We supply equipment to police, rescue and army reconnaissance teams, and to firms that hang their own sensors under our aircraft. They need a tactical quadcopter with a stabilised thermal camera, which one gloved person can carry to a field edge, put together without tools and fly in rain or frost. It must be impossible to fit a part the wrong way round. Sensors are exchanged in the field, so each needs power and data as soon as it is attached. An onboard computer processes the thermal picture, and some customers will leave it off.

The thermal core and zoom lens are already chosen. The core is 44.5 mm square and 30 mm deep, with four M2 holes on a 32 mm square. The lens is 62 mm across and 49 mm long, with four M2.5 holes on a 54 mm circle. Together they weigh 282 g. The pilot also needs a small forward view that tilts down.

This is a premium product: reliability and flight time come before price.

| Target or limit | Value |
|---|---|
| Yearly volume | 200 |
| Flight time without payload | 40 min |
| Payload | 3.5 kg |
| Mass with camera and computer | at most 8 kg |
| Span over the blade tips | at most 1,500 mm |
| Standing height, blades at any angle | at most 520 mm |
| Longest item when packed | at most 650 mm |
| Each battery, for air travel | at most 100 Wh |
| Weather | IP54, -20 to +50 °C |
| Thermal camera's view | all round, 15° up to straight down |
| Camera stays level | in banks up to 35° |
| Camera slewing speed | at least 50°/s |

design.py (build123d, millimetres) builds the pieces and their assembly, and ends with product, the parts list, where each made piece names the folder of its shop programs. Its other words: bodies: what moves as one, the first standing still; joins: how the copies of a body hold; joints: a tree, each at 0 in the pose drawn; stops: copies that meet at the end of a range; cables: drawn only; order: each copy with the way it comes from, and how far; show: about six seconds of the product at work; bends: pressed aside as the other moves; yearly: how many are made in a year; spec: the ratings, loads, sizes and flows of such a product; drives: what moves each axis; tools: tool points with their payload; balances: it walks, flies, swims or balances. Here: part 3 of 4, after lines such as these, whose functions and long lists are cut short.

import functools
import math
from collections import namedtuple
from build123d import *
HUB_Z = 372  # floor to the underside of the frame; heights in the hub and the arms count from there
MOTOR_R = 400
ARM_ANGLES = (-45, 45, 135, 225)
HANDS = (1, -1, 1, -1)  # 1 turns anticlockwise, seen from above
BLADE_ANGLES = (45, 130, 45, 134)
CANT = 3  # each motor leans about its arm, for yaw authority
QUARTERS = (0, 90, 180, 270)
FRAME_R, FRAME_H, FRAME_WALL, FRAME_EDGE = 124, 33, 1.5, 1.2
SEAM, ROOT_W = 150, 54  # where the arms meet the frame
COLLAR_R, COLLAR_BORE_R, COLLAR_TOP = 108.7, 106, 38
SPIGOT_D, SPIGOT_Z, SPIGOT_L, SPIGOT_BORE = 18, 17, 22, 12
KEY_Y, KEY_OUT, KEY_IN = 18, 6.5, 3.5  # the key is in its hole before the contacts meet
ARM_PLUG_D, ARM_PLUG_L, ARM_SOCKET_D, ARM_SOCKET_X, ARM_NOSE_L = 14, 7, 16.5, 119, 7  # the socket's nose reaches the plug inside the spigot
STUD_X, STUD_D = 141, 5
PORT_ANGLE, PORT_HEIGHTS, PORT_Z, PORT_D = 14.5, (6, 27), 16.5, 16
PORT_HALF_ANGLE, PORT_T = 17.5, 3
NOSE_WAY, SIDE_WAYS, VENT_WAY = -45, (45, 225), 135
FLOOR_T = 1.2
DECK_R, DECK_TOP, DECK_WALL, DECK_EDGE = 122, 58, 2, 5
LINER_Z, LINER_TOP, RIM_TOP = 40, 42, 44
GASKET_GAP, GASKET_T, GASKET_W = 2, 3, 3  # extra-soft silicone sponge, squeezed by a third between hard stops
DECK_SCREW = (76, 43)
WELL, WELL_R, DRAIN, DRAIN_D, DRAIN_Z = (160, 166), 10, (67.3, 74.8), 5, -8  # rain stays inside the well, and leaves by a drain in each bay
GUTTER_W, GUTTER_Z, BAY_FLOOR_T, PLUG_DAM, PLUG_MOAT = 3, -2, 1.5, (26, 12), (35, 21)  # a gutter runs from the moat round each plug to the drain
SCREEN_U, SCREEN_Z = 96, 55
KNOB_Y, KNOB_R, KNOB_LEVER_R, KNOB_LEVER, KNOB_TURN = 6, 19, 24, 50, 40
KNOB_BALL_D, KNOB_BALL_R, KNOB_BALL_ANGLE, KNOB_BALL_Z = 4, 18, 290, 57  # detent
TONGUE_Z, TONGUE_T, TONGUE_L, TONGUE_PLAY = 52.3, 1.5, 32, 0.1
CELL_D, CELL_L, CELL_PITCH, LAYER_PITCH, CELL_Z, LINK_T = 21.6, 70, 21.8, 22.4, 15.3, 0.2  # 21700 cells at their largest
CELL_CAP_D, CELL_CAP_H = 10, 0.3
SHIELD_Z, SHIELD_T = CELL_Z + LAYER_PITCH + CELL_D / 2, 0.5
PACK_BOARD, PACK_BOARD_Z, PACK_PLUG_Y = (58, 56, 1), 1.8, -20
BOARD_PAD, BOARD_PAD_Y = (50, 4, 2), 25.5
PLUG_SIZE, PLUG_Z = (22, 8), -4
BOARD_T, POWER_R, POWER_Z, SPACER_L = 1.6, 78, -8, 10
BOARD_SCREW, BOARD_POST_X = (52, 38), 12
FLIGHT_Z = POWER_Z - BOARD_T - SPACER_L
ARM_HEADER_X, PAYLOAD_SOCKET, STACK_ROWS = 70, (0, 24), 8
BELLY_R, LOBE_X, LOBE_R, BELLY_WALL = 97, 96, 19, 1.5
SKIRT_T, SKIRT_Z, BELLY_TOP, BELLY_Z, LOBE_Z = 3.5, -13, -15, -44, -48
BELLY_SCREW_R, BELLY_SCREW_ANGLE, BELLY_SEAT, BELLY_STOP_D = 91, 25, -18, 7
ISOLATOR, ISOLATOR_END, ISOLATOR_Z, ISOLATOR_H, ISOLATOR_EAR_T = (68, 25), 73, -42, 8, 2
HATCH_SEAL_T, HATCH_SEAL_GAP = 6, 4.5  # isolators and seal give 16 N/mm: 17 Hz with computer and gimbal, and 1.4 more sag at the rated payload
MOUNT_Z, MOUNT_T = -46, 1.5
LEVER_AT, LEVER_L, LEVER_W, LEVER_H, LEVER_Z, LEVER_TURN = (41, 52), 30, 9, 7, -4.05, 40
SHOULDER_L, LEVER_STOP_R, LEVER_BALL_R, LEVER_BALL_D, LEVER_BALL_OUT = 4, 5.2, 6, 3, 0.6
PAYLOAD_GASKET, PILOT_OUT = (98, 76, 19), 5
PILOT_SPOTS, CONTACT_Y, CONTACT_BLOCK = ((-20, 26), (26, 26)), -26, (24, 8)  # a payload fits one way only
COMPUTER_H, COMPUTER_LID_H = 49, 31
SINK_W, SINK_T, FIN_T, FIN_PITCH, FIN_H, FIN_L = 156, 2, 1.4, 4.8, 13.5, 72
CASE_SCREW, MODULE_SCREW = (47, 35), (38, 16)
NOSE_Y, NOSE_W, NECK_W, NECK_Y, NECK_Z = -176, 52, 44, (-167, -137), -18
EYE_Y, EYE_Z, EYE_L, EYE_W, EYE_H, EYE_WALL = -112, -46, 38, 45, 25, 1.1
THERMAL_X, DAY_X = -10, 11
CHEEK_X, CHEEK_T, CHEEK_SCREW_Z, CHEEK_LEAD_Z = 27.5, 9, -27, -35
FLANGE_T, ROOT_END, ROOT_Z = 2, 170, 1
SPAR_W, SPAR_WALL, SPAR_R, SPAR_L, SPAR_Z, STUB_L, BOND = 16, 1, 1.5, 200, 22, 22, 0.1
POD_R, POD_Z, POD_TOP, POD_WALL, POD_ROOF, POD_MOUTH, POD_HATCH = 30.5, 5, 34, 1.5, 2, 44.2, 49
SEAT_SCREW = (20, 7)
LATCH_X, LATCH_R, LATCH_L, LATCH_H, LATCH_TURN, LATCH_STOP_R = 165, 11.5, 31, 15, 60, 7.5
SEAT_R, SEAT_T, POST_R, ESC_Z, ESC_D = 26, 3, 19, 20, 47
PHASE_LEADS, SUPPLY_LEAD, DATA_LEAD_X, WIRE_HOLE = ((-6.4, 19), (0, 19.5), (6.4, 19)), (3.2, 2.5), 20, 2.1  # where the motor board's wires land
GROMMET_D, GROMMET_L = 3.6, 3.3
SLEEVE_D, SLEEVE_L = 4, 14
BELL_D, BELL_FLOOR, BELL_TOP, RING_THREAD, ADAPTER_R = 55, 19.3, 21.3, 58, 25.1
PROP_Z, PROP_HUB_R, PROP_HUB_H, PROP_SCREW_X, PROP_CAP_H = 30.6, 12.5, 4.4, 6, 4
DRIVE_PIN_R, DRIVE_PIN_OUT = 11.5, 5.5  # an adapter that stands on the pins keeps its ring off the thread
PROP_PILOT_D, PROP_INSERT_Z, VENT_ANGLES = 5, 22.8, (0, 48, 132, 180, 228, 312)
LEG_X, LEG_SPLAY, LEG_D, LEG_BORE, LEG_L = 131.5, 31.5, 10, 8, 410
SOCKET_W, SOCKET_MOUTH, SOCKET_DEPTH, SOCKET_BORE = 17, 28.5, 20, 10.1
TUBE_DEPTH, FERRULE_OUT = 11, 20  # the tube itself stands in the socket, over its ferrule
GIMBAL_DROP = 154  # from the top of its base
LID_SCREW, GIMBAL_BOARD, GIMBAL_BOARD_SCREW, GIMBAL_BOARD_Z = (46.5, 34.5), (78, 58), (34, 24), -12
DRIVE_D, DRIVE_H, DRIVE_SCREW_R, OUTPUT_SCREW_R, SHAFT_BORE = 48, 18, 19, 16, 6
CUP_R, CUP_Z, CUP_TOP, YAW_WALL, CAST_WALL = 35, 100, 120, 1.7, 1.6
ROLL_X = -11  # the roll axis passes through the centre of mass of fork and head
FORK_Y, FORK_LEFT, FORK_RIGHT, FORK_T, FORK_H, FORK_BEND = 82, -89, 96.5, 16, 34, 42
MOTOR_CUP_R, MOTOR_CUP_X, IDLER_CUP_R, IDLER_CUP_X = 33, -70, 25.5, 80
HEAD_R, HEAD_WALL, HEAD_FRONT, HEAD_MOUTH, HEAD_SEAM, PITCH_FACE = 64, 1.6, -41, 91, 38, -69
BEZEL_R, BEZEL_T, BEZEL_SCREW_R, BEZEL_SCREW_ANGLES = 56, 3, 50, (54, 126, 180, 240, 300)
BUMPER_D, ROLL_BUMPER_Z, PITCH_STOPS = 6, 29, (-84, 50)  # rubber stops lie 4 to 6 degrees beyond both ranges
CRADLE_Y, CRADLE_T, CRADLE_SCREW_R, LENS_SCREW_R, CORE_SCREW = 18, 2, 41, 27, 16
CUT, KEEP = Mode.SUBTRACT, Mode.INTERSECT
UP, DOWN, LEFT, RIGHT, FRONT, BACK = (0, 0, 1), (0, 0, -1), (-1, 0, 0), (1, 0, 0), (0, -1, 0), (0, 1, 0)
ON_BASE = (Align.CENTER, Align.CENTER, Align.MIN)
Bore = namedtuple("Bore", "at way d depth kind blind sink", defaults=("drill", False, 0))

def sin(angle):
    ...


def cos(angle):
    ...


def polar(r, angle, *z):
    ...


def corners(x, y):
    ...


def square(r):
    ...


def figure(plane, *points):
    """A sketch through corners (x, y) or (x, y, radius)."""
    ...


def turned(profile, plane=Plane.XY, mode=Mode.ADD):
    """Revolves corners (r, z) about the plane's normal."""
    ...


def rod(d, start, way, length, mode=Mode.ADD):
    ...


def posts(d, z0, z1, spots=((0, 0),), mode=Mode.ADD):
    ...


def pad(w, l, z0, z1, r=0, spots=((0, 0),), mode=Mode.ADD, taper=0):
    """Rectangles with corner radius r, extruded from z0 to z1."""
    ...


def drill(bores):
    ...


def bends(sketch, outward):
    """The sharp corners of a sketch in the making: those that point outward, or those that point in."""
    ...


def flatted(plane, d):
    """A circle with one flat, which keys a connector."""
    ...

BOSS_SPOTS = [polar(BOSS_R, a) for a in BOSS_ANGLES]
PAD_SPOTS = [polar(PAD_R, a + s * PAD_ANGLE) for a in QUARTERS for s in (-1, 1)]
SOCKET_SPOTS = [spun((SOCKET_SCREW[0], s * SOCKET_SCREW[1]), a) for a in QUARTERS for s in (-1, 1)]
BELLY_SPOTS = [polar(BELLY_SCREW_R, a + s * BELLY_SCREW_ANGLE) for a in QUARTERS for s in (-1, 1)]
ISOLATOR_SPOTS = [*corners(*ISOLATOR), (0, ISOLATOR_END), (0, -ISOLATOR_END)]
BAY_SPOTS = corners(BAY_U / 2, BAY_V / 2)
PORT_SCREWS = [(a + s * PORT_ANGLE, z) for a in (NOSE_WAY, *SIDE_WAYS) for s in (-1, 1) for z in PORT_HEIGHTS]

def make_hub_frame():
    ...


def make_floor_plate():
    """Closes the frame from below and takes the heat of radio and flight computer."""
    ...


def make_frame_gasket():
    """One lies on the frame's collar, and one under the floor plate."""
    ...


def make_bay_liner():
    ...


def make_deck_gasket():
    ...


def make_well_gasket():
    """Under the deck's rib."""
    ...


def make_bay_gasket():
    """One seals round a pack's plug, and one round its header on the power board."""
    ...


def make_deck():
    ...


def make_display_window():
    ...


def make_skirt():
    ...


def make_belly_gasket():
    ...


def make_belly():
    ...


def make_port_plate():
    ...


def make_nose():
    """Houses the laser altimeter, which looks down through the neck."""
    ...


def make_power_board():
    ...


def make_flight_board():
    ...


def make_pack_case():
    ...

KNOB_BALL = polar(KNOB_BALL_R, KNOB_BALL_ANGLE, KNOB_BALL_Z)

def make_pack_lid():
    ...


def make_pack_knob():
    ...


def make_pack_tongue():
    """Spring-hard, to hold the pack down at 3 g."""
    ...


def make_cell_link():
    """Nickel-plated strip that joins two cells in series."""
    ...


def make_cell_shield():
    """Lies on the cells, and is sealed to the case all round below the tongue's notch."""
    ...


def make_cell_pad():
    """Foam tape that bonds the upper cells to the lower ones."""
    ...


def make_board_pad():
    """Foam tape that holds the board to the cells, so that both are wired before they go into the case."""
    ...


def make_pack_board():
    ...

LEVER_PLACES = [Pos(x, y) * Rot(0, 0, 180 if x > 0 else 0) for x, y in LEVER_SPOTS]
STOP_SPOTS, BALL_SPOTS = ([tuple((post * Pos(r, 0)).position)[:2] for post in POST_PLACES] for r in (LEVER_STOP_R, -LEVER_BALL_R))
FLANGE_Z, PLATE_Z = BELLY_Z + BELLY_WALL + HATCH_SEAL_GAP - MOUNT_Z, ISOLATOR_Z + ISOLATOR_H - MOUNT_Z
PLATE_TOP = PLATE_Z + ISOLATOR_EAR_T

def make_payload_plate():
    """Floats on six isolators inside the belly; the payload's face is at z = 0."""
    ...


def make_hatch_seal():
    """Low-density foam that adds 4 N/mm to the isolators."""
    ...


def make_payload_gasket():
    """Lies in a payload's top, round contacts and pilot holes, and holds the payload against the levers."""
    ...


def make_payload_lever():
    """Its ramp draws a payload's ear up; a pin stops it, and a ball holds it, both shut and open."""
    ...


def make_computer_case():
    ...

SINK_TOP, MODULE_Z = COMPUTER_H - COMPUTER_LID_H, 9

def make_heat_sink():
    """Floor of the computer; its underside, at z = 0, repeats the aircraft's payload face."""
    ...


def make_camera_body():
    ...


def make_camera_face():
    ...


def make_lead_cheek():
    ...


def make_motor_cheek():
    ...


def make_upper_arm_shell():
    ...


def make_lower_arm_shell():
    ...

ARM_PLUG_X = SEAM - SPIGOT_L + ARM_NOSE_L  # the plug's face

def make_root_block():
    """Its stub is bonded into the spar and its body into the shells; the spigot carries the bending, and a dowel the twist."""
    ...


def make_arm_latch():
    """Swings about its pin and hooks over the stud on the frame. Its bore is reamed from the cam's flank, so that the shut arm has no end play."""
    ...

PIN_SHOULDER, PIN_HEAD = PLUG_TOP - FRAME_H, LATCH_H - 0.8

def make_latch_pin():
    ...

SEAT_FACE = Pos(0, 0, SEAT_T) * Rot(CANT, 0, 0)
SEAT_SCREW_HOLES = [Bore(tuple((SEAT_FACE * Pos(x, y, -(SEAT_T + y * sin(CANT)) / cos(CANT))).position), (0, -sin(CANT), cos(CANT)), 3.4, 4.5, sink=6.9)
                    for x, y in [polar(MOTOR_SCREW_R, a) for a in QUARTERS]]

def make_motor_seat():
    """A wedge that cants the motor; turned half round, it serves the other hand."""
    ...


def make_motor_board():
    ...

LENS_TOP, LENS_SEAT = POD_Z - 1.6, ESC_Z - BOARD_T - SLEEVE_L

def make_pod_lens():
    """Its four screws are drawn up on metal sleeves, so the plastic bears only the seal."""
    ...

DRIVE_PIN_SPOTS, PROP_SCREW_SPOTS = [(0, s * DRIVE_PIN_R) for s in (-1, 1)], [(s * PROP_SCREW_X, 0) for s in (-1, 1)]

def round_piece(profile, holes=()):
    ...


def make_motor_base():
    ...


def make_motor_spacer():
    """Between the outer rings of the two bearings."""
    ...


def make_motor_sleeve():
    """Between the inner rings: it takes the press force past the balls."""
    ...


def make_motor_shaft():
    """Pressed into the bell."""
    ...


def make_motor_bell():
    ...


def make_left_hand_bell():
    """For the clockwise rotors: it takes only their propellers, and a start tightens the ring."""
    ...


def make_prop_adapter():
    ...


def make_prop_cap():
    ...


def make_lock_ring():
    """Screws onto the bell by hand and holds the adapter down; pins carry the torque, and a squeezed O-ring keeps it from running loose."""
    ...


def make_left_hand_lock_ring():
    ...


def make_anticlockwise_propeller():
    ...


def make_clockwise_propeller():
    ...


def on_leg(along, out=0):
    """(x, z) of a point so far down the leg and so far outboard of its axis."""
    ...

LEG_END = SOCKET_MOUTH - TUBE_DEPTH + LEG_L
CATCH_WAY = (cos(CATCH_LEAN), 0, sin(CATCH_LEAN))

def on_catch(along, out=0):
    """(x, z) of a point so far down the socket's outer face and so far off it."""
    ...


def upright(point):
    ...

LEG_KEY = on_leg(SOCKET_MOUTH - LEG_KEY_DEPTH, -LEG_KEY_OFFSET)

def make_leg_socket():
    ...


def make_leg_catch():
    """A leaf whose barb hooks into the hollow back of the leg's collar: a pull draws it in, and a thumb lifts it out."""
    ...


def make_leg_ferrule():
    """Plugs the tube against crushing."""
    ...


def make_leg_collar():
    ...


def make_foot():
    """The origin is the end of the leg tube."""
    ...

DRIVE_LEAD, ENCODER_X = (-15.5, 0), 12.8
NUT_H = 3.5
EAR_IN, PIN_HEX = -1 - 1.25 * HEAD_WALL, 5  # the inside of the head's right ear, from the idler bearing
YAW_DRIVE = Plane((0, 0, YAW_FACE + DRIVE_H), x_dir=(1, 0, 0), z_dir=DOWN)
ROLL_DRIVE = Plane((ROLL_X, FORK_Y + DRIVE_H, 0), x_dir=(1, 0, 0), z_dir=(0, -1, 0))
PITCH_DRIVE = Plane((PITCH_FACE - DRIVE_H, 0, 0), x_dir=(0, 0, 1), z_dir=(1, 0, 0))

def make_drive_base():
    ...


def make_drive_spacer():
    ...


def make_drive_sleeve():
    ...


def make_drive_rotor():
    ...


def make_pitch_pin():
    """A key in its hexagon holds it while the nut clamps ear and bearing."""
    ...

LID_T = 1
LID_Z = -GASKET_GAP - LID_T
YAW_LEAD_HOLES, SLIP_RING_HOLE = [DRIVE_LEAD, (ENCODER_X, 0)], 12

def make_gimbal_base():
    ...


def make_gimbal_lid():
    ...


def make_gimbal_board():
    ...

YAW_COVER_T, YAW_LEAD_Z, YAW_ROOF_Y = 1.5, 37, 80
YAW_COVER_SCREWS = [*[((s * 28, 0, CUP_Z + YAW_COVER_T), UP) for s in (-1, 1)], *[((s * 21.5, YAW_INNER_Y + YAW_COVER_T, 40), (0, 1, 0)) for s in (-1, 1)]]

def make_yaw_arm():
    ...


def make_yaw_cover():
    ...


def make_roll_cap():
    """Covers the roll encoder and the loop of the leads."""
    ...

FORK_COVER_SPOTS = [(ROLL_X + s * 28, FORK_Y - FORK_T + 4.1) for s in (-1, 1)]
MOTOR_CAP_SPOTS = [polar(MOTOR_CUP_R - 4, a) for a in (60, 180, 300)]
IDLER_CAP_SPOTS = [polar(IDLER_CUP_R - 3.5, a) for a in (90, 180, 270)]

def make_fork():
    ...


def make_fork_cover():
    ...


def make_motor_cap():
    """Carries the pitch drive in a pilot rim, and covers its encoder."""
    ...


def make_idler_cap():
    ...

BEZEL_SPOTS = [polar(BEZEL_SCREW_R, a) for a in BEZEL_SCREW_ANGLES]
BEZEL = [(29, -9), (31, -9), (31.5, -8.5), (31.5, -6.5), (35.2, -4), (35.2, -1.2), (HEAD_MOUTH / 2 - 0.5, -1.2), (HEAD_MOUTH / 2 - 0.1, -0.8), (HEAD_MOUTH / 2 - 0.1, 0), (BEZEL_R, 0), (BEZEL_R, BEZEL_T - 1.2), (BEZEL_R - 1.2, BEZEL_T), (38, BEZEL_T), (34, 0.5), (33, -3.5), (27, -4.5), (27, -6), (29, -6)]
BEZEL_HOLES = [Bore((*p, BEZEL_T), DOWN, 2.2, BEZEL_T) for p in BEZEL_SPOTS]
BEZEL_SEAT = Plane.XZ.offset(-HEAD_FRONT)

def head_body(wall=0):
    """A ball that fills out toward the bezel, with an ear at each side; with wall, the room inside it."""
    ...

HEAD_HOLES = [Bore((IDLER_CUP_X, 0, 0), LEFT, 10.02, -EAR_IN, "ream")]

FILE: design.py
def make_head_shell():
    with BuildPart() as shell:
        add(head_body())
        add(head_body(HEAD_WALL), mode=CUT)
        split(bisect_by=Plane.XZ.offset(-HEAD_SEAM), keep=Keep.TOP)
        rod(12.8, (IDLER_CUP_X - 1, 0, 0), (1, 0, 0), 1)
        turned([(21.4, 72), (23, 72), (23, 73), (21.4, 73)], Plane.YZ, CUT)
        rod(HEAD_MOUTH, (0, HEAD_FRONT, 0), (0, 1, 0), 4, CUT)
        # seat of the bezel's seal, bosses for bezel and cradle, and the holes in the ears
        rod(HEAD_MOUTH + 4, (0, HEAD_FRONT, 0), (0, 1, 0), 1.2, CUT)
        for x, z in BEZEL_SPOTS:
            rod(6.5, (x, HEAD_FRONT + 1.2, z), (0, 1, 0), 5.8)
            rod(3, (x, HEAD_FRONT, z), (0, 1, 0), 7, CUT)
        seat, rib = CRADLE_Y + CRADLE_T, HEAD_SEAM - 2.5
        for x, z in square(CRADLE_SCREW_R):
            web = Plane((0, 0, 0), x_dir=(x, 0, z), z_dir=(-z, 0, x))
            in_wall = [(math.sqrt((HEAD_R - HEAD_WALL / 3) ** 2 - y ** 2), y) for y in (seat, rib)]
            extrude(figure(web, (CRADLE_SCREW_R, seat), *in_wall, (CRADLE_SCREW_R, rib)), 1.2, both=True)
            rod(7.5, (x, seat, z), (0, 1, 0), HEAD_SEAM - seat)
            rod(2.3, (x, seat, z), (0, 1, 0), HEAD_SEAM - seat, CUT)
        drill([Bore((PITCH_FACE, *p), (1, 0, 0), d, 4) for spots, d in ((square(OUTPUT_SCREW_R), 2.8), ([(0, 0)], 12)) for p in spots])
        drill([Bore((IDLER_CUP_X, *p), LEFT, 5.5, 4) for p in square(OUTPUT_SCREW_R)] + HEAD_HOLES)
    return shell.part


HEAD_SCREW_Y = HEAD_SEAM + 2


def make_head_cap():
    def ball(r, mode=Mode.ADD):
        Sphere(r, rotation=(90, 0, 0), mode=mode)

    lip_r = math.sqrt((HEAD_R - HEAD_WALL) ** 2 - HEAD_SEAM ** 2) - 0.3
    with BuildPart() as cap:
        ball(HEAD_R)
        ball(HEAD_R - HEAD_WALL, CUT)
        split(bisect_by=Plane.XZ.offset(-HEAD_SEAM), keep=Keep.BOTTOM)
        turned([(lip_r - 1.5, 2 - HEAD_SEAM), (lip_r, 2 - HEAD_SEAM), (lip_r, -HEAD_SEAM - 1.5), (lip_r - 1.5, -HEAD_SEAM - 3)], Plane.XZ)
        for x, z in square(CRADLE_SCREW_R):
            rod(9, (x, HEAD_SEAM, z), (0, 1, 0), 14)
        ball(HEAD_R, KEEP)
        for x, z in square(CRADLE_SCREW_R):
            rod(3.2, (x, HEAD_SEAM, z), (0, 1, 0), 10, CUT)
            rod(6, (x, HEAD_SCREW_Y, z), (0, 1, 0), 40, CUT)
    return cap.part


def make_bezel():
    return round_piece(BEZEL, BEZEL_HOLES)

def make_cradle():
    """Carries zoom lens, thermal core and inertial sensor."""
    with BuildPart() as cradle:
        with BuildSketch() as plan:
            Circle(34)
            for angle in (45, 135):
                SlotCenterToCenter(2 * CRADLE_SCREW_R, 8, rotation=angle)
            fillet(bends(plan, False), 3)
        extrude(amount=CRADLE_T)
        posts(30, 0, CRADLE_T, mode=CUT)
        posts(3.2, 0, CRADLE_T, square(CRADLE_SCREW_R), CUT)
        posts(2.8, 0, CRADLE_T, [polar(LENS_SCREW_R, a) for a in QUARTERS], CUT)
        posts(2.3, 0, CRADLE_T, corners(CORE_SCREW, CORE_SCREW), CUT)
    return cradle.part


# ================================================================ bought parts
HEADS = {"ISO4762": {2: (3.8, 2), 2.5: (4.5, 2.5), 3: (5.5, 3)}, "ISO7380": {2.5: (4.7, 1.4), 3: (5.7, 1.65)}, "ISO10642": {3: (6.72, 1.86)},
         "ISO7045": {2: (4, 1.6), 2.5: (5, 2.1)}, "TAPPING": {2.2: (4.2, 1.83), 2.9: (5.5, 2.41)}}


@functools.cache
def make_screw(name):
    kind, size = name.split()
    d, length = map(float, size.lstrip("M").split("x"))
    (across, high), r = HEADS[kind][d], d / 2
    tip = [(0, -length), (0.2 * r, -length), (r, 0.8 * d - length)] if kind == "TAPPING" else [(0, -length), (0.76 * r, -length), (r, 0.12 * d - length)]
    head = {"ISO4762": [(r, 0), (across / 2, 0), (across / 2, 0.9 * high), (0.45 * across, high)], "ISO10642": [(r, -high), (across / 2, 0)],
            "ISO7380": [(r, 0), (across / 2, 0), (across / 2, 0.2 * high), (0.38 * across, 0.7 * high), (0.22 * across, high)]
            }.get(kind, [(r, 0), (across / 2, 0), (across / 2, 0.5 * high), (0.32 * across, high)])
    top = head[-1][1]
    with BuildPart() as screw:
        turned([*tip, *head, (0, top)])
        with BuildSketch(Plane.XY.offset(top)):
            if kind in ("ISO7045", "TAPPING"):
                Rectangle(d, 0.2 * d)
                Rectangle(0.2 * d, d)
            else:
                RegularPolygon((0.4 if kind == "ISO4762" else 0.32) * d, 6, major_radius=False)
        extrude(amount=-0.55 * high, mode=CUT)
    return screw.part


def make_ring(bore, outside, z0, z1):
    """Bearing rings, washers, inserts, spacers and tubes."""
    return round_piece([(bore / 2, z0), (outside / 2, z0), (outside / 2, z1), (bore / 2, z1)])


def make_dowel(d, length):
    return round_piece([(0, 0), (0.4 * d, 0), (d / 2, 0.1 * d), (d / 2, length - 0.1 * d), (0.4 * d, length), (0, length)])


def make_o_ring(bore, cord):
    with BuildPart() as ring:
        Torus((bore + cord) / 2, cord / 2)
    return ring.part


def make_block(w, l, h, r=0.8):
    """A module that is sold closed."""
    with BuildPart() as module:
        pad(w, l, 0, h, r)
    return module.part


def make_e_clip():
    with BuildPart() as clip:
        add(make_ring(4, 9, 0, 0.7))
        pad(5, 3.4, 0, 0.7, spots=[(2.5, 0)], mode=CUT)
    return clip.part


def make_stator(bore, yoke, outside, z0, z1, slots):
    with BuildPart() as stator:
        add(make_ring(bore, yoke, z0, z1))
        coil, width = (outside - yoke) / 2 - 1.4, math.pi * yoke / slots - 0.3
        with Locations((0, 0, (z0 + z1) / 2)):
            with PolarLocations((yoke + outside) / 4 - 0.3, slots):
                Box((outside - yoke) / 2 + 0.4, width / 2, z1 - z0)
            with PolarLocations(yoke / 2 + 0.3 + coil / 2, slots):
                Box(coil, width, z1 - z0 + 3)
    return stator.part


def make_magnet_ring(bore, outside, z0, z1, air, poles):
    with BuildPart() as ring:
        add(make_ring(bore, outside, z0, z1))
        with Locations((0, 0, z0 + 0.8)):
            with PolarLocations((air + bore) / 4 + 0.2, poles):
                Box((bore - air) / 2 + 0.4, 0.8 * math.pi * air / poles, z1 - z0 - 3.8, align=ON_BASE)
    return ring.part


def make_lock_nut():
    with BuildPart() as nut:
        add(make_ring(10, 12.8, -NUT_H, 0))
        pad(2, 14, -NUT_H, 1 - NUT_H, mode=CUT)
    return nut.part


def make_shoulder_screw():
    with BuildPart() as screw:
        turned([(0, -4), (1.2, -4), (1.5, -3.7), (1.5, 0), (1.99, 0), (1.99, SHOULDER_L), (3, SHOULDER_L), (3, SHOULDER_L + 2.6), (2.6, SHOULDER_L + 3), (0, SHOULDER_L + 3)])
        with BuildSketch(Plane.XY.offset(SHOULDER_L + 3)):
            RegularPolygon(1, 6, major_radius=False)
        extrude(amount=-2, mode=CUT)
    return screw.part


def make_button(stem, head, dome, length):
    """Push-in rubber buttons and plugs; the head stands on z = 0."""
    return round_piece([(0, -length), (stem / 2 - 0.3, -length), (stem / 2, 0.5 - length), (stem / 2, 0), (head / 2, 0), (0.35 * head, 0.55 * dome), (0.15 * head, 0.92 * dome), (0, dome)])


def make_grommet():
    r = GROMMET_D / 2 + 0.04
    return round_piece([(WIRE_HOLE / 2, -GROMMET_L), (r, -GROMMET_L), (r, 0), (2.5, 0), (2.5, 0.7), (WIRE_HOLE / 2, 0.7)])


def make_isolator():
    h = ISOLATOR_H
    return round_piece([(1.5, 0), (5, 0), (5, 1), (4, h / 2), (5, h - 1), (5, h), (1.5, h), (1.5, h / 2 + 0.3), (0, h / 2 + 0.3), (0, h / 2 - 0.3), (1.5, h / 2 - 0.3)])


POWER_PINS, SIGNAL_PINS = [(0, -3.2), (0, 3.2)], [(3.2, 0), (-3.2, -1), (-3.2, 1)]


def make_arm_plug():
    """Its face is at z = 0; the spigot shrouds its pins."""
    with BuildPart() as plug:
        extrude(flatted(Plane.XY, ARM_PLUG_D - 0.08), ARM_PLUG_L)
        posts(2.5, -5, 0, POWER_PINS)
        posts(1, -4.5, 0, SIGNAL_PINS)
    return plug.part


def make_arm_socket():
    """Its back is at z = 0."""
    body, face = SEAM - SPIGOT_L - 0.3 - ARM_SOCKET_X, ARM_PLUG_X - 0.3 - ARM_SOCKET_X
    with BuildPart() as socket:
        extrude(flatted(Plane.XY, ARM_SOCKET_D - 0.1), body)
        turned([(0, body), (5.7, body), (5.7, face - 0.6), (5.1, face), (0, face)])
        posts(2.5, face - 6, face, POWER_PINS, CUT)
        posts(1, face - 6, face, SIGNAL_PINS, CUT)
    return socket.part


def make_spar():
    with BuildPart() as spar:
        pad(SPAR_W, SPAR_W, 0, SPAR_L, SPAR_R)
        pad(SPAR_W - 2 * SPAR_WALL, SPAR_W - 2 * SPAR_WALL, 0, SPAR_L, SPAR_R - SPAR_WALL, mode=CUT)
    return spar.part


def make_ball(d):
    with BuildPart() as ball:
        Sphere(d / 2)
    return ball.part


def make_cell():
    """Its plus cap points to +Z."""
    shoulder = CELL_L / 2 - CELL_CAP_H
    return round_piece([(0, -CELL_L / 2), (CELL_D / 2, -CELL_L / 2, 0.8), (CELL_D / 2, shoulder, 0.8), (CELL_CAP_D / 2, shoulder), (CELL_CAP_D / 2, CELL_L / 2), (0, CELL_L / 2)])


def make_prop_insert():
    """Goes in from below, so that the screw draws its flange against the adapter."""
    return round_piece([(1.5, -0.8), (2.75, -0.8), (2.75, 0), (2.04, 0), (2.04, 5), (1.5, 5)])


def make_roll_bumper():
    return round_piece([(0, -6), (1.2, -6), (1.5, -5.7), (1.5, 0), (BUMPER_D / 2, 0), (BUMPER_D / 2, 7, 1), (0, 7)])


BLADE_SPOTS = [(x, 0) for x in (-8, -4, 0, 4, 8)]


def make_pack_plug():
    with BuildPart() as plug:
        pad(*PLUG_SIZE, PLUG_Z, PACK_BOARD_Z, 1)
        pad(0.8, 5, PLUG_Z, PLUG_Z + 5, spots=BLADE_SPOTS, mode=CUT)
    return plug.part


def make_pack_header():
    with BuildPart() as header:
        pad(*PLUG_SIZE, POWER_Z, PLUG_Z, 1)
        pad(0.8, 4.6, PLUG_Z, PLUG_Z + 4.5, spots=BLADE_SPOTS)
    return header.part


def make_port_socket():
    return round_piece([(0, 112), (7.95, 112), (7.95, 130), (11, 130), (11, 131.5), (8, 131.5), (8, 136), (6, 136), (6, 131), (0, 131)])


def make_port_cap():
    with BuildPart() as cap:
        turned([(7.9, 132), (11.5, 132), (11.5, 138, 1), (5, 139), (3, 141), (0, 141), (0, 136), (7.9, 136)])
        posts(2, 132, 140, [polar(11.9, 30 * k) for k in range(12)], CUT)
    return cap.part


def make_lens_module(barrel, reach, w, depth, r):
    """A small camera: its lens looks along +Z from z = 0."""
    with BuildPart() as module:
        turned([(0, -reach), (barrel / 2, -reach), (barrel / 2, 0), (0.38 * barrel, 0), (0.3 * barrel, -1.2), (0.15 * barrel, -0.7), (0, -0.6)])
        pad(w, w, -reach - depth, -reach, r)
    return module.part


def make_altimeter():
    with BuildPart() as altimeter:
        pad(NECK_W - 5.2, NECK_Y[1] - NECK_Y[0] - 5.2, 0, 16, 2)
        posts(11, 0, 1.5, [(-8, -6), (8, -6)], CUT)
    return altimeter.part


def make_computer_module():
    with BuildPart() as module:
        pad(84, 60, MODULE_Z, MODULE_Z + BOARD_T, 3)
        pad(26, 22, SINK_T + 2.5, MODULE_Z, 1)
        pad(66, 40, MODULE_Z + BOARD_T, MODULE_Z + 9, 1)
        posts(2.7, MODULE_Z, MODULE_Z + BOARD_T, corners(*MODULE_SCREW), CUT)
    return module.part


def make_zoom_lens():
    """Looks along +Z from the cradle."""
    with BuildPart() as lens:
        turned([(0, 2.5), (25, 2.5), (25, 0), (31, 0), (31, 49), (27, 49), (27, 46), (14, 48), (0, 48.6)])
        posts(2.5, 0, 6, [polar(LENS_SCREW_R, a) for a in QUARTERS], CUT)
    return lens.part


def make_thermal_core():
    with BuildPart() as core:
        pad(44.5, 44.5, -30, 0, 3)
        posts(26, -9, 0, mode=CUT)  # the opening in front of its detector
        posts(2, -5, 0, corners(CORE_SCREW, CORE_SCREW), CUT)
    return core.part


# ================================================================ places
def facing(at, way):
    """A place whose +Z points that way: a screw's head lies on that side."""
    return Plane(at, z_dir=way).location


def on_top(place, spots, z):
    return [place * Pos(x, y, z) for x, y in spots]


def from_below(place, spots, z):
    return [place * Pos(x, y, z) * FLIP for x, y in spots]


FLIP, ALONG_X, FORWARD = Rot(0, 180, 0), Rot(0, 90, 0), Rot(90, 0, 0)
SQUEEZE = (GASKET_T - GASKET_GAP) / 2
HUB = Pos(0, 0, HUB_Z)
BAYS = HUB * Rot(0, 0, ARM_ANGLES[0])
ARMS = [HUB * Rot(0, 0, a) for a in ARM_ANGLES]
SPIGOTS = [arm * Pos(SEAM, 0, SPIGOT_Z) * ALONG_X for arm in ARMS]
LATCHES = [arm * Pos(LATCH_X, 0, FRAME_H) for arm in ARMS]
PODS = [arm * Pos(MOTOR_R, 0, 0) for arm in ARMS]
SEATS = [pod * Pos(0, 0, POD_TOP) * Rot(0, 0, 90 - 90 * hand) for pod, hand in zip(PODS, HANDS)]
MOTORS = [seat * SEAT_FACE for seat in SEATS]
ROTORS = [motor * Rot(0, 0, blade - arm - 90 + 90 * hand) for motor, blade, arm, hand in zip(MOTORS, BLADE_ANGLES, ARM_ANGLES, HANDS)]
LEGS = [arm * Pos(*upright(on_leg(SOCKET_MOUTH))) * Rot(0, 180 - LEG_SPLAY, 0) for arm in ARMS]
PACKS = [BAYS * Pos(u, v, 0) * Rot(0, 0, 0 if v > 0 else 180) for u, v in BAY_SPOTS]
KNOBS = [pack * Pos(0, KNOB_Y, 0) for pack in PACKS]
CELLS = [Pos(k * CELL_PITCH, 0, CELL_Z + j * LAYER_PITCH) * Rot(90 if (j + k) % 2 == 0 else -90, 0, 0) for j in (0, 1) for k in (-1, 0, 1)]
LINKS = [*[Pos(k * CELL_PITCH, CELL_L / 2 + LINK_T, CELL_Z + LAYER_PITCH / 2) * FORWARD * Rot(0, 0, 90) for k in (-1, 0, 1)],
         *[Pos(s * CELL_PITCH / 2, -CELL_L / 2, CELL_Z + (1 - s) * LAYER_PITCH / 2) * FORWARD for s in (-1, 1)]]
SIDE_PORTS = [BAYS * Rot(0, 0, a + 90) for a in SIDE_WAYS]
FLOOR_MODULES = [ARMS[k] * Pos(87, 36, FLOOR_T) for k in (0, 2)]
ANTENNA_X, ANTENNA_Z = 92, DECK_TOP - DECK_WALL - 0.4
EYE = HUB * Pos(0, EYE_Y, EYE_Z)
MOUNT = HUB * Pos(0, 0, MOUNT_Z)
SINK = MOUNT * Pos(0, 0, -COMPUTER_H)
LEVERS = [face * place * Pos(0, 0, LEVER_Z) for face in (MOUNT, SINK) for place in LEVER_PLACES]
GIMBAL = SINK * Pos(0, 0, -GIMBAL_DROP)
DRIVES = [GIMBAL * plane.location for plane in (YAW_DRIVE, ROLL_DRIVE, PITCH_DRIVE)]
IDLER = GIMBAL * Pos(IDLER_CUP_X, 0, 0) * ALONG_X
CRADLE = GIMBAL * Pos(0, CRADLE_Y + CRADLE_T, 0) * FORWARD
BEZEL_PLACE = GIMBAL * BEZEL_SEAT.location
EAR_PLUGS = [GIMBAL * facing((IDLER_CUP_X + EAR_IN, *p), LEFT) for p in square(OUTPUT_SCREW_R)]

# name: (standard part, the places of its copies); what turns into metal has a dry locking patch, as liquid locker cracks polycarbonate
SCREWS = {
    "Port screw": ("ISO7380 M3x8", [BAYS * facing(polar(FRAME_R + PORT_T, a, z), polar(1, a, 0)) for a, z in PORT_SCREWS]),
    "Socket screw": ("ISO4762 M3x10", from_below(BAYS, SOCKET_SPOTS, -4)),
    "Catch screw": ("ISO4762 M2x6", [arm * facing(upright(on_catch(4.5, 2.2)), CATCH_WAY) for arm in ARMS]),
    "Liner screw": ("ISO7380 M3x10", on_top(BAYS, PAD_SPOTS, LINER_TOP + 0.5)),
    "Deck screw": ("TAPPING 2.2x9.5", on_top(BAYS, corners(*DECK_SCREW), DECK_TOP - 2.2)),
    "Board screw": ("ISO4762 M3x20", from_below(BAYS, corners(*BOARD_SCREW), FLIGHT_Z - BOARD_T - 0.5)),
    "Skirt screw": ("ISO10642 M3x10", from_below(BAYS, BOSS_SPOTS, 0.09 - SKIRT_T)),
    "Belly screw": ("ISO4762 M3x8", from_below(HUB, BELLY_SPOTS, BELLY_SEAT)),
    "Isolator screw": ("ISO7380 M3x5", from_below(HUB, ISOLATOR_SPOTS, BELLY_Z) + on_top(MOUNT, ISOLATOR_SPOTS, PLATE_TOP)),
    "Cheek screw": ("ISO7380 M2.5x8", [HUB * Pos(s * CHEEK_X, -BELLY_R - 3, CHEEK_SCREW_Z) * FORWARD for s in (-1, 1)]),
    "Tilt screw": ("ISO4762 M2x10", [EYE * Pos(CHEEK_X + CHEEK_T / 2 - 4, 0, 0) * ALONG_X]),
    "Tongue screw": ("TAPPING 2.9x9.5", [knob * Pos(0, 0, TONGUE_Z - 0.5) * FLIP for knob in KNOBS]),
    "Motor screw": ("ISO10642 M3x8", [seat * facing(Vector(b.at) + Vector(b.way) * 0.09, -Vector(b.way)) for seat in SEATS for b in SEAT_SCREW_HOLES]),
    "Seat screw": ("ISO7045 M2x5", [p for pod in PODS for p in from_below(pod, corners(*SEAT_SCREW), POD_TOP - POD_ROOF)]),
    "Lens screw": ("ISO4762 M2.5x20", [p for pod in PODS for p in from_below(pod, square(POST_R), LENS_SEAT - 0.5)]),
    "Prop screw": ("ISO7380 M3x16", [p for rotor in ROTORS for p in on_top(rotor, PROP_SCREW_SPOTS, PROP_Z + PROP_HUB_H + PROP_CAP_H)]),
    "Case screw": ("ISO10642 M3x25", from_below(SINK, corners(*CASE_SCREW), 0.14)),
    "Module screw": ("ISO4762 M2.5x6", on_top(SINK, corners(*MODULE_SCREW), MODULE_Z + BOARD_T)),
    "Lid screw": ("ISO7380 M2.5x5", on_top(SINK, corners(*LID_SCREW), LID_Z + LID_T)),
    "Gimbal board screw": ("ISO4762 M2.5x6", on_top(SINK, corners(*GIMBAL_BOARD_SCREW), GIMBAL_BOARD_Z + BOARD_T)),
    "Yaw screw": ("ISO4762 M2.5x5", from_below(DRIVES[0], square(DRIVE_SCREW_R), -2)),
    "Roll screw": ("ISO4762 M2.5x8", from_below(DRIVES[1], square(DRIVE_SCREW_R), -5)),
    "Pitch screw": ("ISO4762 M2.5x10", from_below(DRIVES[2], square(DRIVE_SCREW_R), -7)),
    "Output screw": ("ISO4762 M2.5x6", [p for drive, wall in zip(DRIVES, (YAW_WALL, CAST_WALL, 1.5 * HEAD_WALL)) for p in on_top(drive, square(OUTPUT_SCREW_R), DRIVE_H + wall)]),
    "Yaw cover screw": ("ISO7045 M2x6", [GIMBAL * facing(Vector(at) - Vector(way) * YAW_COVER_T, -Vector(way)) for at, way in YAW_COVER_SCREWS]),
    "Fork cover screw": ("ISO7045 M2x6", from_below(GIMBAL, FORK_COVER_SPOTS, -FORK_H / 2)),
    "Motor cap screw": ("ISO7380 M2.5x8", [GIMBAL * facing((FORK_LEFT - 2, *p), (-1, 0, 0)) for p in MOTOR_CAP_SPOTS]),
    "Idler cap screw": ("ISO7045 M2x6", [GIMBAL * facing((FORK_RIGHT + 1.5, *p), (1, 0, 0)) for p in IDLER_CAP_SPOTS]),
    "Head cap screw": ("TAPPING 2.9x9.5", from_below(CRADLE, square(CRADLE_SCREW_R), CRADLE_Y + CRADLE_T - HEAD_SCREW_Y)),
    "Cradle screw": ("TAPPING 2.9x9.5", on_top(CRADLE, square(CRADLE_SCREW_R), CRADLE_T)),
    "Zoom screw": ("ISO4762 M2.5x6", from_below(CRADLE, [polar(LENS_SCREW_R, a) for a in QUARTERS], 0)),
    "Core screw": ("ISO4762 M2x6", on_top(CRADLE, corners(CORE_SCREW, CORE_SCREW), CRADLE_T)),
    "Bezel screw": ("ISO7045 M2x6", on_top(BEZEL_PLACE, BEZEL_SPOTS, BEZEL_T))}


def screws(name):
    part, places = SCREWS[name]
    return [place * make_screw(part) for place in places]


def each(places, piece, *shifts):
    """A copy of the piece at every place, or one at each shift from every place."""
    return [place * shift * piece for place in places for shift in shifts or [Location()]]


def high(*heights):
    return [Pos(0, 0, z) for z in heights]


if __name__ == "__main__":
    insert, short_dowel, long_dowel, gap_pad = make_ring(3, 4, -4, 0), make_dowel(3, 8), make_dowel(3, 10), make_block(22, 26, 1)
    contact_block, floor_module, grommet, washer = make_block(*CONTACT_BLOCK, 6, 3.1), make_block(22, 34, 8), make_grommet(), make_ring(3.2, 7, 0, 0.5)
    bay_gasket = make_bay_gasket()
    assembly = Compound(children=[
        BAYS * make_hub_frame(),  # Hub frame-1
        BAYS * make_floor_plate(),  # Floor plate-1
        *each([BAYS], make_frame_gasket(), *high(COLLAR_TOP, -GASKET_GAP - SQUEEZE)),  # Frame gasket
        BAYS * make_bay_liner(),  # Bay liner-1
        *each(on_top(BAYS, PAD_SPOTS, LINER_TOP), washer),  # Liner washer
        *each(on_top(BAYS, corners(*DRAIN), DRAIN_Z + 2), make_o_ring(DRAIN_D, 1.5)),  # Drain seal
        BAYS * Pos(0, 0, LINER_TOP) * make_well_gasket(),  # Well gasket-1
        BAYS * Pos(0, 0, RIM_TOP - SQUEEZE) * make_deck_gasket(),  # Deck gasket-1
        BAYS * make_deck(),  # Deck-1
        BAYS * Pos(SCREEN_U, 0, SCREEN_Z) * make_display_window(),  # Display window-1
        BAYS * Pos(SCREEN_U, 0, SCREEN_Z - 5) * make_block(24, 36, 3.5),  # Display-1
        HUB * make_skirt(),  # Skirt-1
        HUB * Pos(0, 0, BELLY_TOP - SQUEEZE) * make_belly_gasket(),  # Belly gasket-1
        HUB * make_belly(),  # Belly-1
        HUB * make_nose(),  # Nose-1
        HUB * Pos(0, sum(NECK_Y) / 2, NECK_Z + 0.5) * make_altimeter(),  # Altimeter-1
        *each(SIDE_PORTS, make_port_plate()),  # Port plate
        *each(SIDE_PORTS, make_port_socket(), Pos(0, 0, PORT_Z) * FORWARD),  # Port socket
        *each(SIDE_PORTS, make_port_cap(), Pos(0, 0, PORT_Z) * FORWARD),  # Port cap
        BAYS * facing(polar(FRAME_R, VENT_WAY, PORT_Z), polar(1, VENT_WAY, 0)) * round_piece([(0, -3), (2.95, -3), (2.95, 0), (4.5, 0), (4.5, 1.5), (0, 2)]),  # Vent-1
        *each(ARMS, make_dowel(STUD_D, 12), Pos(STUD_X, 0, FRAME_H - 6.5)),  # Latch stud
        *each(SPIGOTS, make_arm_socket(), *high(ARM_SOCKET_X - SEAM)),  # Arm socket
        BAYS * Pos(0, 0, POWER_Z) * FLIP * make_power_board(),  # Power board-1
        BAYS * Pos(0, 0, FLIGHT_Z) * FLIP * make_flight_board(),  # Flight board-1
        BAYS * Pos(0, 0, FLIGHT_Z) * make_block(5, 2.54 * STACK_ROWS, SPACER_L, 0.3),  # Stack header-1
        *each(from_below(BAYS, corners(*BOARD_SCREW), POWER_Z), insert),  # Board insert
        *each(on_top(BAYS, corners(*BOARD_SCREW), FLIGHT_Z), make_ring(3.2, 6, 0, SPACER_L)),  # Board spacer
        *each(from_below(BAYS, corners(*BOARD_SCREW), FLIGHT_Z - BOARD_T), washer),  # Board washer
        *[pack * Pos(0, PACK_PLUG_Y, z) * bay_gasket for z in (GUTTER_Z, POWER_Z) for pack in PACKS],  # Bay gasket
        *each(PACKS, make_pack_header(), Pos(0, PACK_PLUG_Y, 0)),  # Pack header
        *each(ARMS, make_block(12, 14, 6), Pos(ARM_HEADER_X, 0, POWER_Z)),  # Arm header
        *each(from_below(HUB, BELLY_SPOTS, BELLY_TOP), insert),  # Skirt insert
        *each(FLOOR_MODULES, gap_pad),  # Gap pad
        FLOOR_MODULES[0] * Pos(0, 0, 1) * floor_module,  # Flight computer-1
        FLOOR_MODULES[1] * Pos(0, 0, 1) * floor_module,  # Radio-1
        *each([ARMS[2]], make_block(9, 30, 0.4), *[Pos(ANTENNA_X, y, ANTENNA_Z) for y in (-18, 18)]),  # Antenna
        *each(ARMS[1::2], make_block(24, 34, 11, 2), Pos(98, 0, LINER_TOP)),  # Navigation set
        *each(ARMS, make_lens_module(7.4, 5, 12, 5, 1), Pos(LOBE_X, 0, LOBE_Z + 0.2) * FLIP),  # Vision camera

        *each(PACKS, make_pack_case()),  # Pack case
        *each(PACKS, make_pack_lid()),  # Pack lid
        *each(PACKS, make_pack_board(), Pos(0, 0, PACK_BOARD_Z)),  # Pack board
        *each(PACKS, make_pack_plug(), Pos(0, PACK_PLUG_Y, 0)),  # Pack plug
        *each(PACKS, make_board_pad(), *[Pos(0, s * BOARD_PAD_Y, PACK_BOARD_Z + PACK_BOARD[2]) for s in (-1, 1)]),  # Board pad
        *each(PACKS, make_cell(), *CELLS),  # Cell
        *each(PACKS, make_ring(CELL_CAP_D + 1, CELL_D - 1, CELL_L / 2 - CELL_CAP_H, CELL_L / 2 - 0.05), *CELLS),  # Insulating ring
        *each(PACKS, make_cell_link(), *LINKS),  # Cell link
        *each(PACKS, make_cell_shield(), Pos(0, 0, SHIELD_Z)),  # Cell shield
        *each(PACKS, make_cell_pad(), Pos(0, 0, CELL_Z + LAYER_PITCH / 2 - 0.5)),  # Cell pad
        *each(KNOBS, make_pack_knob()),  # Pack knob
        *each(KNOBS, make_o_ring(8, 1.5), *high(DECK_TOP + 0.6)),  # Knob seal
        *each(KNOBS, make_ball(KNOB_BALL_D), Pos(*KNOB_BALL)),  # Knob ball
        *each(KNOBS, make_pack_tongue(), *high(TONGUE_Z)),  # Pack tongue
        *each(KNOBS, washer, *high(TONGUE_Z - 0.5)),  # Tongue washer

        *each(ARMS, make_upper_arm_shell()),  # Upper arm shell
        *each(ARMS, make_lower_arm_shell()),  # Lower arm shell
        *each(ARMS, make_root_block()),  # Root block
        *each(ARMS, make_spar(), Pos(ROOT_END, 0, SPAR_Z) * ALONG_X),  # Arm spar
        *[spigot * Pos(0, hand * KEY_Y, -KEY_OUT) * long_dowel for spigot, hand in zip(SPIGOTS, HANDS)],  # Arm key
        *each(SPIGOTS, make_o_ring(SPIGOT_D, 1.5), *high(-0.6)),  # Arm seal
        *each(SPIGOTS, make_arm_plug(), *high(ARM_PLUG_X - SEAM)),  # Arm plug
        *each(LATCHES, make_arm_latch()),  # Arm latch
        *each(LATCHES, make_latch_pin()),  # Latch pin
        *each(LATCHES, make_o_ring(8, 2), *high(PIN_HEAD - 0.8)),  # Latch friction ring
        *each(LATCHES, long_dowel, Pos(-LATCH_STOP_R, 0, -7)),  # Latch stop
        *each(SEATS, make_motor_seat()),  # Motor seat
        *each(SEATS, grommet, *[Pos(x, y, SEAT_T + y * sin(CANT) / cos(CANT)) for x, y in PHASE_LEADS]),  # Motor grommet
        *each(SEATS, make_motor_board(), Pos(0, 0, ESC_Z - POD_TOP) * FLIP),  # Motor board
        *each(PODS, make_pod_lens()),  # Pod lens
        *each(PODS, make_o_ring(POD_HATCH, 2), *high((POD_Z + LENS_TOP) / 2)),  # Lens seal
        *each(PODS, make_ring(2.7, SLEEVE_D, 0, SLEEVE_L), *[Pos(x, y, LENS_SEAT) for x, y in square(POST_R)]),  # Pod spacer
        *each(PODS, make_ring(2.7, 6, 0, 0.5), *[Pos(x, y, LENS_SEAT - 0.5) for x, y in square(POST_R)]),  # Lens washer

        *each(MOTORS, make_motor_base()),  # Motor base
        *each(MOTORS, make_stator(19.05, 31, 48, 7, 14, 24)),  # Motor stator
        *each(MOTORS, make_ring(9.4, 15, 0, 5), *high(0, 9)),  # Motor bearing outer
        *each(MOTORS, make_ring(6, 8.9, 0, 5), *high(0, 9)),  # Motor bearing inner
        *each(MOTORS, make_motor_spacer(), *high(5)),  # Motor spacer
        *each(ROTORS, make_motor_sleeve(), *high(5)),  # Motor sleeve
        *each(ROTORS, make_motor_shaft()),  # Motor shaft
        *each(ROTORS, make_e_clip(), *high(-0.72)),  # Shaft clip
        *each(ROTORS[::2], make_motor_bell()),  # Motor bell
        *each(ROTORS[1::2], make_left_hand_bell()),  # Left-hand bell
        *each(ROTORS, make_magnet_ring(52, BELL_D, 5.5, 17.5, 48.8, 28)),  # Motor magnet ring
        *each(ROTORS, short_dowel, *[Pos(x, y, BELL_FLOOR + DRIVE_PIN_OUT - 8) for x, y in DRIVE_PIN_SPOTS]),  # Drive pin
        *each(ROTORS, make_prop_adapter()),  # Prop adapter
        *each(ROTORS, make_prop_insert(), *[Pos(x, y, PROP_INSERT_Z) for x, y in PROP_SCREW_SPOTS]),  # Prop insert
        *each(ROTORS, make_o_ring(50, 1.5), *high(BELL_TOP + 0.6)),  # Lock friction ring
        *each(ROTORS[::2], make_lock_ring()),  # Lock ring
        *each(ROTORS[1::2], make_left_hand_lock_ring()),  # Left-hand lock ring
        *each(ROTORS[::2], make_anticlockwise_propeller(), *high(PROP_Z)),  # Anticlockwise propeller
        *each(ROTORS[1::2], make_clockwise_propeller(), *high(PROP_Z)),  # Clockwise propeller

        *each(ROTORS, make_prop_cap(), *high(PROP_Z + PROP_HUB_H)),  # Prop cap

        *each(ARMS, make_leg_socket()),  # Leg socket
        *each(ARMS, make_dowel(2, 16), Pos(LEG_KEY[0], 8, LEG_KEY[1]) * FORWARD),  # Leg key
        *each(ARMS, make_leg_catch()),  # Leg catch
        *each(LEGS, make_leg_ferrule()),  # Leg ferrule
        *each(LEGS, make_ring(LEG_BORE, LEG_D, 0, LEG_L), *high(-TUBE_DEPTH)),  # Leg tube
        *each(LEGS, make_leg_collar()),  # Leg collar
        *each(ARMS, make_foot(), Pos(*upright(on_leg(LEG_END)))),  # Foot

        EYE * Pos(-CHEEK_X, 0, 0) * make_lead_cheek(),  # Lead cheek-1
        EYE * Pos(CHEEK_X, 0, 0) * make_motor_cheek(),  # Motor cheek-1
        EYE * make_camera_body(),  # Camera body-1
        EYE * make_camera_face(),  # Camera face-1
        EYE * Pos(THERMAL_X, 0.2 - EYE_L, 0) * FORWARD * make_lens_module(18, 8, 22, 12, 2.5),  # Forward thermal camera-1
        EYE * Pos(DAY_X, 0.2 - EYE_L, 0) * FORWARD * make_lens_module(13, 8, 16, 6, 1),  # Forward day camera-1
        EYE * Pos(EYE_W / 2 - EYE_WALL, 0, 0) * ALONG_X * round_piece([(0, -8), (8, -8), (8, 0), (4.1, 0), (4.1, -5.2), (0, -5.2)]),  # Tilt motor case-1
        EYE * Pos(CHEEK_X - CHEEK_T / 2, 0, 0) * ALONG_X * round_piece([(0, -6.7), (4, -6.7), (4, 0), (1, 0), (1, -6), (0, -6)]),  # Tilt motor output-1

        *each(on_top(HUB, ISOLATOR_SPOTS, ISOLATOR_Z), make_isolator()),  # Isolator
        MOUNT * Pos(0, 0, FLANGE_Z - HATCH_SEAL_GAP) * make_hatch_seal(),  # Hatch seal-1
        MOUNT * make_payload_plate(),  # Payload plate-1
        *each([MOUNT, SINK], long_dowel, *[Pos(x, y, -PILOT_OUT) for x, y in PILOT_SPOTS]),  # Pilot pin
        *each([MOUNT, SINK], contact_block, Pos(0, CONTACT_Y, 0)),  # Spring contacts
        *each([MOUNT, SINK], contact_block, Pos(0, CONTACT_Y, -6)),  # Contact pads
        *each(LEVERS, make_payload_lever()),  # Payload lever
        *each(LEVERS, make_shoulder_screw(), FLIP),  # Lever pin
        *each([MOUNT, SINK], make_dowel(2, 6), *[Pos(x, y, LEVER_Z - 1.8) for x, y in STOP_SPOTS]),  # Lever stop
        *each([MOUNT, SINK], make_ball(LEVER_BALL_D), *[Pos(x, y, LEVER_Z + LEVER_BALL_D / 2 - LEVER_BALL_OUT) for x, y in BALL_SPOTS]),  # Lever ball
        *each([MOUNT, SINK], make_payload_gasket(), *high(-GASKET_GAP)),  # Payload gasket
        MOUNT * make_computer_case(),  # Computer case-1
        SINK * make_heat_sink(),  # Heat sink-1
        SINK * Pos(0, 0, SINK_T + 1.5) * Rot(0, 0, 90) * gap_pad,  # Gap pad-3
        SINK * make_computer_module(),  # Computer module-1

        SINK * make_gimbal_base(),  # Gimbal base-1
        SINK * Pos(0, 0, LID_Z) * make_gimbal_lid(),  # Gimbal lid-1
        SINK * Pos(0, 0, GIMBAL_BOARD_Z) * make_gimbal_board(),  # Gimbal board-1
        SINK * make_ring(6, 10, -17, -5),  # Slip ring case-1
        SINK * Pos(0, 0, GIMBAL_BOARD_Z) * round_piece([(4.85, -0.6), (SLIP_RING_HOLE / 2 + 0.1, -0.6), (SLIP_RING_HOLE / 2 + 0.1, BOARD_T), (7, BOARD_T), (7, BOARD_T + 1), (4.85, BOARD_T + 1)]),  # Slip ring grommet-1
        SINK * round_piece([(0, -24), (2.95, -24), (2.95, -5), (0, -5)]),  # Slip ring rotor-1
        *each(DRIVES, make_drive_base()),  # Drive base
        *each(DRIVES, make_stator(23.05, 27, 40, 5.5, 11.5, 18)),  # Drive stator
        *each([*[drive * shift for drive in DRIVES for shift in high(0, 7)], IDLER], make_ring(13.4, 19, 0, 5)),  # Drive bearing outer
        *each([*[drive * shift for drive in DRIVES for shift in high(0, 7)], IDLER], make_ring(10, 12.9, 0, 5)),  # Drive bearing inner
        *each(DRIVES, make_drive_spacer(), *high(5)),  # Drive spacer
        *each(DRIVES, make_drive_sleeve(), *high(5)),  # Drive sleeve
        *each(DRIVES, make_drive_rotor()),  # Drive rotor
        *each(DRIVES, make_magnet_ring(45, DRIVE_D, 4.5, 15, 40.8, 22)),  # Drive magnet ring
        *each([*DRIVES, IDLER * Pos(0, 0, 5) * FLIP], make_lock_nut()),  # Lock nut
        *each(DRIVES, make_ring(12.85, 16.4, -2.5, -0.5)),  # Encoder ring
        *each(DRIVES, make_block(8, 8, 2.5, 0.5), Pos(ENCODER_X, 0, -2.5)),  # Encoder head
        *each(DRIVES, grommet, Pos(*DRIVE_LEAD) * FLIP),  # Drive grommet
        GIMBAL * make_yaw_arm(),  # Yaw arm-1
        GIMBAL * make_yaw_cover(),  # Yaw cover-1
        GIMBAL * make_roll_cap(),  # Roll cap-1
        GIMBAL * Pos(ROLL_X, FORK_Y + 1, ROLL_BUMPER_Z) * FORWARD * make_roll_bumper(),  # Roll bumper-1
        GIMBAL * make_fork(),  # Fork-1
        GIMBAL * Pos(0, 0, -FORK_H / 2) * make_fork_cover(),  # Fork cover-1
        GIMBAL * make_motor_cap(),  # Motor cap-1
        GIMBAL * make_idler_cap(),  # Idler cap-1
        IDLER * make_pitch_pin(),  # Pitch pin-1
        IDLER * round_piece([(1.8, EAR_IN - 2), (PIN_HEX / 2 + 0.1, EAR_IN - 2), (PIN_HEX / 2 + 0.1, 9), (1.8, 9)]),  # Lead bush-1
        GIMBAL * make_head_shell(),  # Head shell-1
        GIMBAL * make_head_cap(),  # Head cap-1
        *each(on_top(BEZEL_PLACE, BEZEL_SPOTS, 0), make_ring(2, 3, -3, 0)),  # Bezel insert
        *each(EAR_PLUGS[:3], make_button(5.8, 7, 1, 2.2)),  # Head plug
        EAR_PLUGS[3] * make_button(BUMPER_D, 8, 1.5, 5.5),  # Pitch bumper-1
        BEZEL_PLACE * Pos(0, 0, -0.6) * make_o_ring(HEAD_MOUTH, 1.5),  # Bezel seal-1
        BEZEL_PLACE * make_bezel(),  # Bezel-1
        BEZEL_PLACE * round_piece([(0, -9), (28.9, -9), (28.9, -6), (0, -6)]),  # Germanium window-1
        CRADLE * make_cradle(),  # Cradle-1
        CRADLE * Pos(0, 0, CRADLE_T) * make_zoom_lens(),  # Zoom lens-1
        CRADLE * make_thermal_core(),  # Thermal core-1
        GIMBAL * Pos(0, 30, 22.25) * make_block(14, 12, 3),  # Inertial sensor-1

        *screws("Port screw"),  # Port screw
        *screws("Socket screw"),  # Socket screw
        *screws("Catch screw"),  # Catch screw
        *screws("Liner screw"),  # Liner screw
        *screws("Deck screw"),  # Deck screw
        *screws("Board screw"),  # Board screw
        *screws("Skirt screw"),  # Skirt screw
        *screws("Belly screw"),  # Belly screw
        *screws("Isolator screw"),  # Isolator screw
        *screws("Cheek screw"),  # Cheek screw
        *screws("Tilt screw"),  # Tilt screw
        *screws("Tongue screw"),  # Tongue screw
        *screws("Motor screw"),  # Motor screw
        *screws("Seat screw"),  # Seat screw
        *screws("Lens screw"),  # Lens screw
        *screws("Prop screw"),  # Prop screw
        *screws("Case screw"),  # Case screw
        *screws("Module screw"),  # Module screw
        *screws("Lid screw"),  # Lid screw
        *screws("Gimbal board screw"),  # Gimbal board screw
        *screws("Yaw screw"),  # Yaw screw
        *screws("Roll screw"),  # Roll screw
        *screws("Pitch screw"),  # Pitch screw
        *screws("Output screw"),  # Output screw
        *screws("Yaw cover screw"),  # Yaw cover screw
        *screws("Fork cover screw"),  # Fork cover screw
        *screws("Motor cap screw"),  # Motor cap screw
        *screws("Idler cap screw"),  # Idler cap screw
        *screws("Head cap screw"),  # Head cap screw
        *screws("Cradle screw"),  # Cradle screw
        *screws("Zoom screw"),  # Zoom screw
        *screws("Core screw"),  # Core screw
        *screws("Bezel screw"),  # Bezel screw
    ])


# ================================================================ the product
BLACK, CARBON, DARK, WHITE, PALE, BLUE_GREY, RED = "#1c1c1e plastic", "#2a2a2d plastic", "#38383c plastic", "#e6e4e6 plastic", "#c6c4c5 paint", "#6b6e7e paint", "#c8465a rubber"
AL, AL_HARD, AL_SHEET, AL_CAST, STAINLESS = "aluminium 6061-T6", "aluminium 7075-T6", "aluminium 5052-H32", "aluminium A356", "stainless steel 303"
MADE = {
    "Hub frame": (AL_CAST, "#2e2e30 paint"), "Floor plate": (AL_SHEET, "black anodised"), "Bay liner": ("PC-ABS V0", WHITE), "Deck gasket": ("foam", RED), "Deck": ("PA12", WHITE),
    "Bay gasket": ("foam", RED), "Display window": ("PC", "clear"), "Skirt": ("PA12", WHITE), "Belly gasket": ("foam", RED), "Belly": (AL_CAST, BLUE_GREY), "Nose": ("PA12", CARBON),
    "Port plate": ("PA12", CARBON), "Power board": ("FR4", "green plastic"), "Flight board": ("FR4", "green plastic"),
    "Pack case": ("PC-ABS V0", WHITE), "Pack lid": ("PC-ABS V0", WHITE), "Pack board": ("FR4", "green plastic"), "Cell link": ("steel DC01", "nickel"),
    "Cell shield": ("PC", "clear"), "Cell pad": ("foam", "black rubber"), "Pack knob": ("PA6-GF30", "#46464d plastic"), "Pack tongue": ("stainless spring steel 301", "stainless steel"),
    "Upper arm shell": ("PPS-GF40", CARBON), "Lower arm shell": ("PPS-GF40", CARBON), "Root block": (AL_HARD, "#2e2e30 anodised"), "Arm latch": ("PA12", BLACK),
    "Latch pin": (AL_HARD, "#46464d anodised"), "Motor seat": (AL, "#2e2e34 anodised"), "Motor board": ("FR4", "green plastic"), "Pod lens": ("PC", "#ececee plastic"),
    "Motor base": (AL, "aluminium"), "Motor spacer": (AL, "aluminium"), "Motor shaft": (STAINLESS, "stainless steel"), "Motor bell": (AL_HARD, "black anodised"),
    "Prop adapter": ("acetal (POM)", WHITE), "Lock ring": ("acetal (POM)", "#2c2c32 plastic"), "Prop cap": (AL, "#2e2e34 anodised"),
    "Anticlockwise propeller": ("carbon fibre", CARBON), "Clockwise propeller": ("carbon fibre", CARBON),
    "Leg socket": (AL_HARD, "#2e2e30 anodised"), "Leg catch": ("PA12", "black plastic"), "Leg ferrule": (AL_HARD, "black anodised"), "Foot": ("rubber EPDM", "#28282a rubber"),
    "Lead cheek": ("PA12", DARK), "Motor cheek": ("PA12", DARK), "Camera body": ("PA12", "#d2d0d2 plastic"), "Camera face": ("PA12", "#d2d0d2 plastic"),
    "Hatch seal": ("foam", "black rubber"), "Payload plate": (AL, "#38383c anodised"), "Payload lever": (AL, "#38383c anodised"), "Computer case": (AL, PALE), "Heat sink": (AL, PALE),
    "Gimbal base": (AL, PALE), "Gimbal lid": (AL_SHEET, "aluminium"), "Gimbal board": ("FR4", "green plastic"),
    "Drive base": (AL, "aluminium"), "Drive spacer": (AL, "aluminium"), "Drive rotor": (AL_HARD, "black anodised"), "Pitch pin": (AL_HARD, "aluminium"),
    "Yaw arm": (AL_CAST, BLUE_GREY), "Yaw cover": ("PA12", "#2c2e30 plastic"), "Roll cap": ("PA12", DARK), "Fork": (AL_CAST, BLUE_GREY), "Fork cover": (AL_SHEET, "black anodised"),
    "Motor cap": ("PA12", DARK), "Idler cap": ("PA12", "#7c7e8a plastic"), "Head shell": ("PA12", CARBON), "Head cap": ("PA12", CARBON), "Bezel": (AL, "#222226 anodised"),
    "Cradle": (AL_SHEET, "aluminium"), "Frame gasket": ("foam", "black rubber"), "Well gasket": ("foam", RED),
    "Left-hand bell": (AL_HARD, "black anodised"), "Left-hand lock ring": ("acetal (POM)", "#2c2c32 plastic"),
    "Board pad": ("foam", "black rubber"), "Payload gasket": ("foam", "black rubber"), "Motor sleeve": (AL_HARD, "aluminium"), "Drive sleeve": (AL_HARD, "aluminium"),
    "Leg collar": (AL_HARD, "black anodised")}
